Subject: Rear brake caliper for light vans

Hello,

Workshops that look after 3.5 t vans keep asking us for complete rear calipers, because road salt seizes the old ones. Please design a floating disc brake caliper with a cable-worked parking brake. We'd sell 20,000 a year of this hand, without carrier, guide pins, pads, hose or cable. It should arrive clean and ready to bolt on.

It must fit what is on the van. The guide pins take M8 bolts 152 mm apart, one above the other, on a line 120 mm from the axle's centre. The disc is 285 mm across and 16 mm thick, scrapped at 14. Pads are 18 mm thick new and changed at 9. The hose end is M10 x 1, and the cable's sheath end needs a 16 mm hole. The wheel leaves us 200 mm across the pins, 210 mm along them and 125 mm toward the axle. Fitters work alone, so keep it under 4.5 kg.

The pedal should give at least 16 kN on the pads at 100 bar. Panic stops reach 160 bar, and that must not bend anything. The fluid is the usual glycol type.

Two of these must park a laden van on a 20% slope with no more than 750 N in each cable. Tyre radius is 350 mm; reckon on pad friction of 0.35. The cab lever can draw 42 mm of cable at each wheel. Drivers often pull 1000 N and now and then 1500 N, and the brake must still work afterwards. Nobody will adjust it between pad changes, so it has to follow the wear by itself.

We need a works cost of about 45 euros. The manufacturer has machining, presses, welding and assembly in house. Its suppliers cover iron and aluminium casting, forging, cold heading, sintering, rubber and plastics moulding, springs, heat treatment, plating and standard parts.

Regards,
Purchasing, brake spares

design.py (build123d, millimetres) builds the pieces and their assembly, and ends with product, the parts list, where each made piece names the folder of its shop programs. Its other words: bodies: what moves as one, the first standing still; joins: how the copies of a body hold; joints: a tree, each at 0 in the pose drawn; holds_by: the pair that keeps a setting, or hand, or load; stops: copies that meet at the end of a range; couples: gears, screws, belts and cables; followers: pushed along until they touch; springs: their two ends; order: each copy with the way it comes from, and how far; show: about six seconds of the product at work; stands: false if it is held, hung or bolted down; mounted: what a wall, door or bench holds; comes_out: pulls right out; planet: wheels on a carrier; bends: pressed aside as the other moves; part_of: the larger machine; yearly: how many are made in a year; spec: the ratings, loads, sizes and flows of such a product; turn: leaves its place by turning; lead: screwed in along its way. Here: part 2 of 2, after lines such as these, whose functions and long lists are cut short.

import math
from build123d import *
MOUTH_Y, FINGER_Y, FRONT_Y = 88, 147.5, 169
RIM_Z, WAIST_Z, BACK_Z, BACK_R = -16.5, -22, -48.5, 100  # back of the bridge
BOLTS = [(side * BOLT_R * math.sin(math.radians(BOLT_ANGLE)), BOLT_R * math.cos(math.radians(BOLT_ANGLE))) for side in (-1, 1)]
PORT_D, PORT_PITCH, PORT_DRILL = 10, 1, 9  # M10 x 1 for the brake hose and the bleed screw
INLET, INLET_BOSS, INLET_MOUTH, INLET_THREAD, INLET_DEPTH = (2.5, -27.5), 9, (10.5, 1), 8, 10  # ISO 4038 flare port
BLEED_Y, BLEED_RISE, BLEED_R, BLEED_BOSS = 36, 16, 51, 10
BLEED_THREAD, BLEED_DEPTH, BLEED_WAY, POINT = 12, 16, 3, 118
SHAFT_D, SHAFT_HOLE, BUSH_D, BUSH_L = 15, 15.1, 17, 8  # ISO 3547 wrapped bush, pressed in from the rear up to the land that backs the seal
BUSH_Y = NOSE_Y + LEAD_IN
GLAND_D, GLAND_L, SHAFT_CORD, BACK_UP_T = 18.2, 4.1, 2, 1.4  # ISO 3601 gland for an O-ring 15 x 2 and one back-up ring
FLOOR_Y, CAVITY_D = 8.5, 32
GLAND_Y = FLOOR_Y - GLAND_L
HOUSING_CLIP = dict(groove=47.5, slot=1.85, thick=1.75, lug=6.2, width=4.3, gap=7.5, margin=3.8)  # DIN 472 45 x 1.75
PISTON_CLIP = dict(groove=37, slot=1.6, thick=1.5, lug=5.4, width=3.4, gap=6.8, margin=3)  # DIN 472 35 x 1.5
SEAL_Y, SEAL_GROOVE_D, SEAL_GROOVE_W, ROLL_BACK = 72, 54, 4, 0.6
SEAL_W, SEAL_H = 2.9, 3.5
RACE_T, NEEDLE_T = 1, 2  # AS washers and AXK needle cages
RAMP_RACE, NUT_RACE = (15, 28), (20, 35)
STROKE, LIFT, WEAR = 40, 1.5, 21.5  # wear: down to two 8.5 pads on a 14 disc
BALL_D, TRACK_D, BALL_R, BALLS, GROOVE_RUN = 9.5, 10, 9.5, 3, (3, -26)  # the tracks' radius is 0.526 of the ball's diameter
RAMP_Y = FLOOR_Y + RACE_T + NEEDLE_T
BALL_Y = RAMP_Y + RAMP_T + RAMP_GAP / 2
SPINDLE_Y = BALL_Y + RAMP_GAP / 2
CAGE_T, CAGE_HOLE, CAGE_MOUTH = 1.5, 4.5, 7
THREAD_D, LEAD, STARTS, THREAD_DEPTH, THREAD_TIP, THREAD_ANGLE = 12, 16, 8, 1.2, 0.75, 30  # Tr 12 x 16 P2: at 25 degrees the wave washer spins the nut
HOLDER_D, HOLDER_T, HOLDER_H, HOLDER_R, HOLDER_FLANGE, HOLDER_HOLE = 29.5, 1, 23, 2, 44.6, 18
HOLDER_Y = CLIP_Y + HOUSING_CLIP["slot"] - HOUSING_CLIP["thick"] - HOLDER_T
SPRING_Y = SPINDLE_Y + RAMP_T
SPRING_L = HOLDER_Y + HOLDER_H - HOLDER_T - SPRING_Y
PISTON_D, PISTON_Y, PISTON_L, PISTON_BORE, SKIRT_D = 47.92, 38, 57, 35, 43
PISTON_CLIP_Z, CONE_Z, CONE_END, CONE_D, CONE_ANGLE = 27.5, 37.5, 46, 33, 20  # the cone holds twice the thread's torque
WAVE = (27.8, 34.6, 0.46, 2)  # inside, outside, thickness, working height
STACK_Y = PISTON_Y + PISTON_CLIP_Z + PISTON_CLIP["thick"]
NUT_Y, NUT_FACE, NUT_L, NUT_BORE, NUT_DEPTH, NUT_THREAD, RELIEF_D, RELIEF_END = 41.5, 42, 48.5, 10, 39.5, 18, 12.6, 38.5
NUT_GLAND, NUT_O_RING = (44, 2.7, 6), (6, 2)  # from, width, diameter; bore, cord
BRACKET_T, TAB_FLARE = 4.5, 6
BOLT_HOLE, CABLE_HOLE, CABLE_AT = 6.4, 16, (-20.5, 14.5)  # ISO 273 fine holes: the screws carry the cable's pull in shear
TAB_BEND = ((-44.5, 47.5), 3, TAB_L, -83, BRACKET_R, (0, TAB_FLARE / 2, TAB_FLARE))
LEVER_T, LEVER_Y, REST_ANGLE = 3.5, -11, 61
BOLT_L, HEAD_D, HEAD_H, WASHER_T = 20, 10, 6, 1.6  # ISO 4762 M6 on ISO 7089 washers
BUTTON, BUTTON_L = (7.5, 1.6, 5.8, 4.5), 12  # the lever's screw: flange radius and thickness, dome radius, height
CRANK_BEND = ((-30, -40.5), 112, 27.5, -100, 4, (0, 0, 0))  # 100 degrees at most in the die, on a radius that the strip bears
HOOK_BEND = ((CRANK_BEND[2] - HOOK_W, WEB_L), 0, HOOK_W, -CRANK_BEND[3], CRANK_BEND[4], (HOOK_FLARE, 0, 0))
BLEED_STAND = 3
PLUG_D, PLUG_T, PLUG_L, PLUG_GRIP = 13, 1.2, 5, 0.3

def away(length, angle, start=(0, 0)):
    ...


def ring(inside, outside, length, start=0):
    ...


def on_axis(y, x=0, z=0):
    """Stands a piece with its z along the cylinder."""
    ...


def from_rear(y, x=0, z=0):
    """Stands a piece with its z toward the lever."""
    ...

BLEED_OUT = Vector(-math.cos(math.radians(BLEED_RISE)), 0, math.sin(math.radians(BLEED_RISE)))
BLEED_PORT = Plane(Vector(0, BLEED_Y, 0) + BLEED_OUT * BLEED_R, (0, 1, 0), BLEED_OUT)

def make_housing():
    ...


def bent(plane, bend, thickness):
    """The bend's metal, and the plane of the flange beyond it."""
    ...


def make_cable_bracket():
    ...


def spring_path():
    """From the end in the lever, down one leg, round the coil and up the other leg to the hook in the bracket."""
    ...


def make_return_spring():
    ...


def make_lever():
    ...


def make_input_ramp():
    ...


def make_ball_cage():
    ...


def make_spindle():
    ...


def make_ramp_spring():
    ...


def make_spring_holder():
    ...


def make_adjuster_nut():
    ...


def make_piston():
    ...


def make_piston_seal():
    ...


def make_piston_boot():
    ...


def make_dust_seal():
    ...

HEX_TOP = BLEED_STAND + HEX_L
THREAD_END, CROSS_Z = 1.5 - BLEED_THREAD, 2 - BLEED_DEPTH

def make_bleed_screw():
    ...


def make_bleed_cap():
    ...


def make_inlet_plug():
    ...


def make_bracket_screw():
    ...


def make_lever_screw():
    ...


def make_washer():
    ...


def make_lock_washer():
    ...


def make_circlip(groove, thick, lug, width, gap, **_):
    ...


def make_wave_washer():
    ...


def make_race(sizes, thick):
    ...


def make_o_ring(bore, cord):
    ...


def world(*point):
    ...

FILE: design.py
if __name__ == "__main__":
    up = Pos(0, 0, -BACK_Z)
    race, wave_end = make_race(NUT_RACE, RACE_T), STACK_Y + RACE_T + WAVE[3]
    assembly = Compound(children=[
        up * make_housing(),  # Housing-1
        up * from_rear(0) * make_cable_bracket(),  # Cable bracket-1
        *[up * from_rear(-BRACKET_T, *at) * make_washer() for at in BOLTS],  # Washer
        *[up * from_rear(-BRACKET_T - WASHER_T, *at) * make_lock_washer() for at in BOLTS],  # Lock washer
        *[up * from_rear(-BRACKET_T - 2 * WASHER_T, *at) * make_bracket_screw() for at in BOLTS],  # Bracket screw
        up * from_rear(LEVER_Y) * make_lever(),  # Lever-1
        up * from_rear(LEVER_Y - LEVER_T) * make_lever_screw(),  # Lever screw-1
        up * make_return_spring(),  # Return spring-1
        up * on_axis(LEVER_Y) * make_dust_seal(),  # Dust seal-1
        up * on_axis(BUSH_Y) * ring(SHAFT_D, BUSH_D, BUSH_L),  # Bush-1
        up * on_axis(GLAND_Y) * ring(SHAFT_D, GLAND_D, BACK_UP_T),  # Back-up ring-1
        up * on_axis(GLAND_Y + BACK_UP_T + SHAFT_CORD / 2 + 0.1) * make_o_ring(SHAFT_D, SHAFT_CORD),  # Shaft O-ring-1
        up * on_axis(FLOOR_Y) * make_race(RAMP_RACE, RACE_T),  # Ramp washer-1
        up * on_axis(FLOOR_Y + RACE_T) * make_race(RAMP_RACE, NEEDLE_T),  # Ramp bearing-1
        up * on_axis(RAMP_Y) * make_input_ramp(),  # Input ramp-1
        up * on_axis(BALL_Y - CAGE_T / 2) * make_ball_cage(),  # Ball cage-1
        *[up * on_axis(BALL_Y) * place * Sphere(BALL_D / 2) for place in PolarLocations(BALL_R, BALLS)],  # Ball
        up * on_axis(SPINDLE_Y) * make_spindle(),  # Spindle-1
        up * on_axis(SPRING_Y) * make_ramp_spring(),  # Ramp spring-1
        up * on_axis(HOLDER_Y) * make_spring_holder(),  # Spring holder-1
        up * on_axis(HOLDER_Y + HOLDER_T) * Rot(0, 0, BLEED_RISE - 90) * make_circlip(**HOUSING_CLIP),  # Housing circlip-1
        up * on_axis(NUT_Y) * make_adjuster_nut(),  # Adjuster nut-1
        up * on_axis(NUT_Y + NUT_GLAND[0] + NUT_GLAND[1] / 2) * make_o_ring(*NUT_O_RING),  # Nut O-ring-1
        *[up * on_axis(y) * race for y in (STACK_Y, wave_end, wave_end + RACE_T + NEEDLE_T)],  # Nut washer
        up * on_axis(wave_end + RACE_T) * make_race(NUT_RACE, NEEDLE_T),  # Nut bearing-1
        up * on_axis(STACK_Y + RACE_T) * make_wave_washer(),  # Wave washer-1
        up * on_axis(PISTON_Y + PISTON_CLIP_Z) * make_circlip(**PISTON_CLIP),  # Piston circlip-1
        up * on_axis(PISTON_Y) * make_piston(),  # Piston-1
        up * on_axis(SEAL_Y + (SEAL_GROOVE_W - SEAL_W) / 2) * make_piston_seal(),  # Piston seal-1
        up * on_axis(MOUTH_Y) * make_piston_boot(),  # Piston boot-1
        up * BLEED_PORT.location * make_bleed_screw(),  # Bleed screw-1
        up * BLEED_PORT.location * Pos(0, 0, HEX_TOP) * make_bleed_cap(),  # Bleed cap-1
        up * on_axis(0, *INLET) * make_inlet_plug(),  # Inlet plug-1
    ])

AXIS, AHEAD, BEHIND, OUT = world(0, 0, 0), [0, 1, 0], [0, -1, 0], list(BLEED_OUT)
CABLE_N = 1000
CABLE_STOP = (from_rear(0) * bent(Plane.XY, TAB_BEND, BRACKET_T)[1].location * Pos(*CABLE_AT, BRACKET_T)).position

CABLE_EYE = (from_rear(LEVER_Y) * bent(bent(Plane.XY, CRANK_BEND, LEVER_T)[1], HOOK_BEND, LEVER_T)[1].location * Pos(0, 1, LEVER_T / 2)).position
CABLE_WAY = (CABLE_STOP - CABLE_EYE).normalized()
SPOKES = {n + 1: away(1, -360 * n / BALLS) for n in range(BALLS)}
SPRING_ENDS = [world(*(spring_path() @ end)) for end in (0, 1)]


def made(folder, material, finish, **more):
    return {"folder": folder, "material": material, "finish": finish, **more}


def bought(name, material, finish, **more):
    return {"bought": name, "material": material, "finish": finish, **more}


def thread(male, d, pitch, start, end):
    return {"male": male, "d": d, "pitch": pitch, "from": list(start), "to": list(end)}


def put(copies, way, travel):
    return {"put": copies, "from": way, "travel": travel}


product = {
    "name": "Rear brake caliper with parking brake",
    "yearly": 20000,
    "part_of": "rear disc brake of a light van",
    "stands": False,
    "mounted": ["Housing-1"],  # on the carrier's guide pins, along which it floats
    "pieces": {
        "Housing": made("housing", "ductile iron", "zinc steel", threads=[thread(False, PORT_D, PORT_PITCH, BLEED_PORT.origin, BLEED_PORT.origin - BLEED_OUT * BLEED_THREAD)]),  # EN-GJS-600-3
        "Cable bracket": made("cable_bracket", "structural steel S355", "zinc steel"),
        "Lever": made("lever", "structural steel S355", "zinc steel"),
        "Return spring": made("return_spring", "stainless spring steel 301", "stainless steel", flexible=True),
        "Dust seal": made("dust_seal", "rubber EPDM", "black rubber"),
        "Input ramp": made("input_ramp", "case-hardening steel 16MnCr5", "steel"),
        "Ball cage": made("ball_cage", "steel DC01", "steel"),
        "Spindle": made("spindle", "case-hardening steel 16MnCr5", "steel"),
        "Ramp spring": made("ramp_spring", "spring steel", "steel"),
        "Spring holder": made("spring_holder", "steel DC01", "steel"),
        "Adjuster nut": made("adjuster_nut", "bolt steel 23MnB4", "blackened steel"),
        "Piston": made("piston", "cold-heading steel C10C", "chrome"),
        "Piston seal": made("piston_seal", "rubber EPDM", "black rubber"),
        "Piston boot": made("piston_boot", "rubber EPDM", "black rubber"),
        "Bleed screw": made("bleed_screw", "bolt steel 23MnB4", "zinc steel", threads=[thread(True, PORT_D, PORT_PITCH, (0, 0, THREAD_END), (0, 0, BLEED_STAND))]),
        "Bleed cap": made("bleed_cap", "rubber EPDM", "black rubber"),
        "Inlet plug": made("inlet_plug", "TPE", "#e3c47c plastic"),
        "Bracket screw": {"bought": "ISO4762 M6x20", "finish": "zinc steel"},
        "Washer": {"bought": "ISO7089 M6", "finish": "zinc steel"},
        "Lock washer": bought("spring lock washer M6, DIN 127 B, 6.1 x 11.8 x 1.6", "spring steel", "zinc steel"),
        "Lever screw": bought("flanged button screw M6 x 12, six-lobe socket, thread-locked", "bolt steel 23MnB4", "zinc steel", threads=[thread(True, 6, 1, (0, 0, 0), (0, 0, -BUTTON_L))]),
        "Bush": bought("wrapped composite bush 15 x 17 x 8", "mild steel strip with sintered bronze and PTFE lining", "tin-plated steel"),
        "Back-up ring": bought("uncut PTFE back-up ring 15 x 18.2 x 1.4", "PTFE", "white plastic"),
        "Shaft O-ring": bought("ORING 15x2", "rubber EPDM", "black rubber"),
        "Nut O-ring": bought("ORING 6x2", "rubber EPDM", "black rubber"),
        "Ramp washer": bought("thrust washer AS1528, 15 x 28 x 1", "bearing steel 100Cr6", "steel"),
        "Ramp bearing": bought("needle thrust bearing AXK1528, 15 x 28 x 2", "bearing steel 100Cr6", "steel"),
        "Nut washer": bought("thrust washer AS2035, 20 x 35 x 1", "bearing steel 100Cr6", "steel"),
        "Nut bearing": bought("needle thrust bearing AXK2035, 20 x 35 x 2", "bearing steel 100Cr6", "steel"),
        "Wave washer": bought("wave spring washer, 34.6 x 27.8 x 0.46, free height 4.6, 89 N at 2", "spring steel", "bright steel", flexible=True),
        "Housing circlip": bought("bore circlip DIN 472 45 x 1.75, groove 47.5 x 1.85", "spring steel", "blackened steel", flexible=True),
        "Piston circlip": bought("bore circlip DIN 472 35 x 1.5, groove 37 x 1.6", "spring steel", "blackened steel", flexible=True),
        "Ball": {"bought": "BALL 9.5"},
    },
    "bodies": {
        "housing": ["Housing-1"],
        "lever": ["Input ramp-1", "Lever-1", "Lever screw-1"],
        "cage": ["Ball cage-1"],
        **{f"ball {n}": [f"Ball-{n}"] for n in SPOKES},
        "spindle": ["Spindle-1"],
        "piston": ["Piston-1", "Piston circlip-1", "Nut washer-1", "Wave washer-1", "Nut washer-2"],
        "nut": ["Adjuster nut-1", "Nut O-ring-1", "Nut washer-3", "Nut bearing-1"],
        "bleeder": ["Bleed screw-1", "Bleed cap-1"],
    },
    "joins": [["Bush-1", "Housing-1", "press"], ["Inlet plug-1", "Housing-1", "press"], ["Dust seal-1", "Housing-1", "press"], ["Piston boot-1", "Housing-1", "snap"],
              ["Bleed cap-1", "Bleed screw-1", "snap"], ["Housing circlip-1", "Housing-1", "snap"], ["Piston circlip-1", "Piston-1", "snap"]],

    "joints": [
        {"name": "park", "type": "hinge", "on": "housing", "moves": "lever", "at": AXIS, "axis": AHEAD, "range": [0, STROKE]},
        {"name": "balls", "type": "turn-slide", "on": "housing", "moves": "cage", "at": world(0, BALL_Y, 0), "axis": AHEAD, "range": {"turn": [0, STROKE / 2], "slide": [0, LIFT / 2]}},  # the balls roll in their tracks; the cage floats, spaces them and guides nothing
        *[{"name": f"roll {n}", "type": "hinge", "on": "cage", "moves": f"ball {n}", "at": world(BALL_R * x, BALL_Y, BALL_R * z), "axis": [x, 0, z]} for n, (x, z) in SPOKES.items()],
        {"name": "lift", "type": "slide", "on": "housing", "moves": "spindle", "at": world(0, SPINDLE_Y, 0), "axis": AHEAD, "range": [0, LIFT]},
        {"name": "wear", "type": "slide", "on": "spindle", "moves": "piston", "at": world(0, SEAL_Y, 0), "axis": AHEAD, "range": [0, WEAR], "holds_by": "load"},  # fluid moves it as far as the pads; the nut's cone and the seal's grip keep it there
        {"name": "adjust", "type": "hinge", "on": "piston", "moves": "nut", "at": world(0, NUT_Y + NUT_L, 0), "axis": AHEAD},
        {"name": "bleed", "type": "screw", "on": "housing", "moves": "bleeder", "at": world(*BLEED_PORT.origin), "axis": OUT, "pitch": PORT_PITCH, "range": [0, 360 * BLEED_THREAD / PORT_PITCH], "comes_out": True},
    ],
    "stops": [{"joint": "park", "at": 0, "between": ["Lever-1", "Bracket screw-2"]}, {"joint": "park", "at": STROKE, "between": ["Lever-1", "Bracket screw-1"]},
              {"joint": "bleed", "at": 0, "between": ["Bleed screw-1", "Housing-1"]}],
    "couples": [{"follows": "balls.turn", "drive": "park", "ratio": 0.5, "between": ["Ball-1", "Spindle-1"], "friction": True, "planet": True},
                *[{"follows": f"roll {n}", "drive": "park", "ratio": BALL_R / BALL_D, "between": [f"Ball-{n}", "Input ramp-1"], "friction": True, "planet": True} for n in SPOKES],
                {"follows": "adjust", "drive": "wear", "ratio": 360 / LEAD, "between": ["Adjuster nut-1", "Spindle-1"], "starts": STARTS}],  # a pedal stroke stays within the thread's play and turns nothing
    "followers": [{"joint": "balls.slide", "between": ["Ball-1", "Input ramp-1"], "toward": -1}, {"joint": "lift", "between": ["Spindle-1", "Ball-1"], "toward": -1}],
    "bends": [["Piston boot-1", "Piston-1"]],  # its lip travels in the piston's groove and its fold unrolls
    "springs": [{"copy": "Return spring-1", "from": ["lever", SPRING_ENDS[0]], "to": ["housing", SPRING_ENDS[1]]},
                {"copy": "Ramp spring-1", "from": ["spindle", world(0, SPRING_Y, 0)], "to": ["housing", world(0, SPRING_Y + SPRING_L, 0)]}],
    "order": [
        {"put": ["Housing-1"]},
        put(["Bush-1"], BEHIND, 20),
        *[put([copy], AHEAD, 180) for copy in ("Back-up ring-1", "Shaft O-ring-1")],
        *[put([copy], AHEAD, 190) for copy in ("Ramp washer-1", "Ramp bearing-1", "Input ramp-1", "Ball cage-1")],  # greased, mouth up; a guide rod through the bush centres washer and bearing
        put(["Ball-1", "Ball-2", "Ball-3"], AHEAD, 190),
        *[put([copy], AHEAD, 190) for copy in ("Spindle-1", "Ramp spring-1", "Spring holder-1", "Housing circlip-1", "Piston seal-1")],
        {"put": ["Piston boot-1"], "path": [[0, 25, 0], [0, 0, 70]]},  # its bead is seated through the empty bore; the lip is spread to let the piston in
        {"group": "piston", "steps": [
            {"put": ["Piston-1"]},
            {"group": "nut", "steps": [{"put": ["Adjuster nut-1"]}, put(["Nut O-ring-1"], AHEAD, 15)]},
            *[put([copy], BEHIND, 60) for copy in ("@nut", "Nut washer-3", "Nut bearing-1", "Nut washer-2", "Wave washer-1", "Nut washer-1", "Piston circlip-1")]]},
        {"put": ["@piston"], "from": AHEAD, "travel": 140, "lead": LEAD, "at": AXIS},
        put(["Cable bracket-1"], BEHIND, 50),
        *[put([f"{piece}-1", f"{piece}-2"], BEHIND, 30) for piece in ("Washer", "Lock washer", "Bracket screw")],
        put(["Inlet plug-1"], BEHIND, 30),
        *[put([copy], BEHIND, 40) for copy in ("Dust seal-1", "Lever-1", "Lever screw-1")],
        {"put": ["Return spring-1"], "path": [[9, 0, -3], [0, -40, 0]]},
        put(["Bleed screw-1"], OUT, 40),
        put(["Bleed cap-1"], OUT, 20),
    ],
    "spec": {
        "work": [{"drive": "park", "by": "arm", "out": "lift", "travel": 1.4}],  # through the cab's lever and cable, whose ratchet holds it on
        "loads": [{"on": "Lever-1", "newtons": CABLE_N, "way": list(CABLE_WAY), "at": world(*CABLE_EYE)},
                  {"on": "Cable bracket-1", "newtons": CABLE_N, "way": list(-CABLE_WAY), "at": world(*CABLE_STOP)},
                  {"joint": "park", "newtons": CABLE_N}, {"in": "Housing-1", "bar": 160}],
        "mates": [["Housing-1", "M10x1"]],
        "flows": [{"of": "brake fluid", "bar": 160, "in": world(INLET[0], PLUG_L + 2, INLET[1]), "out": world(*BLEED_PORT.from_local_coords((0, 0, HEX_TOP))),
                   "open": {"bleed": 360}, "shut": {"bleed": 0}, "bore": 1}],
    },
    "show": [{"move": {"park": STROKE}, "seconds": 1.2}, {"move": {"park": 0}, "seconds": 0.8}, {"move": {"wear": WEAR}, "seconds": 1.5},
             {"move": {"park": STROKE}, "seconds": 1.2}, {"move": {"park": 0}, "seconds": 0.8}, {"move": {"wear": 0}, "seconds": 1}],  # for new pads a tool winds the piston back, and it turns with its nut
}
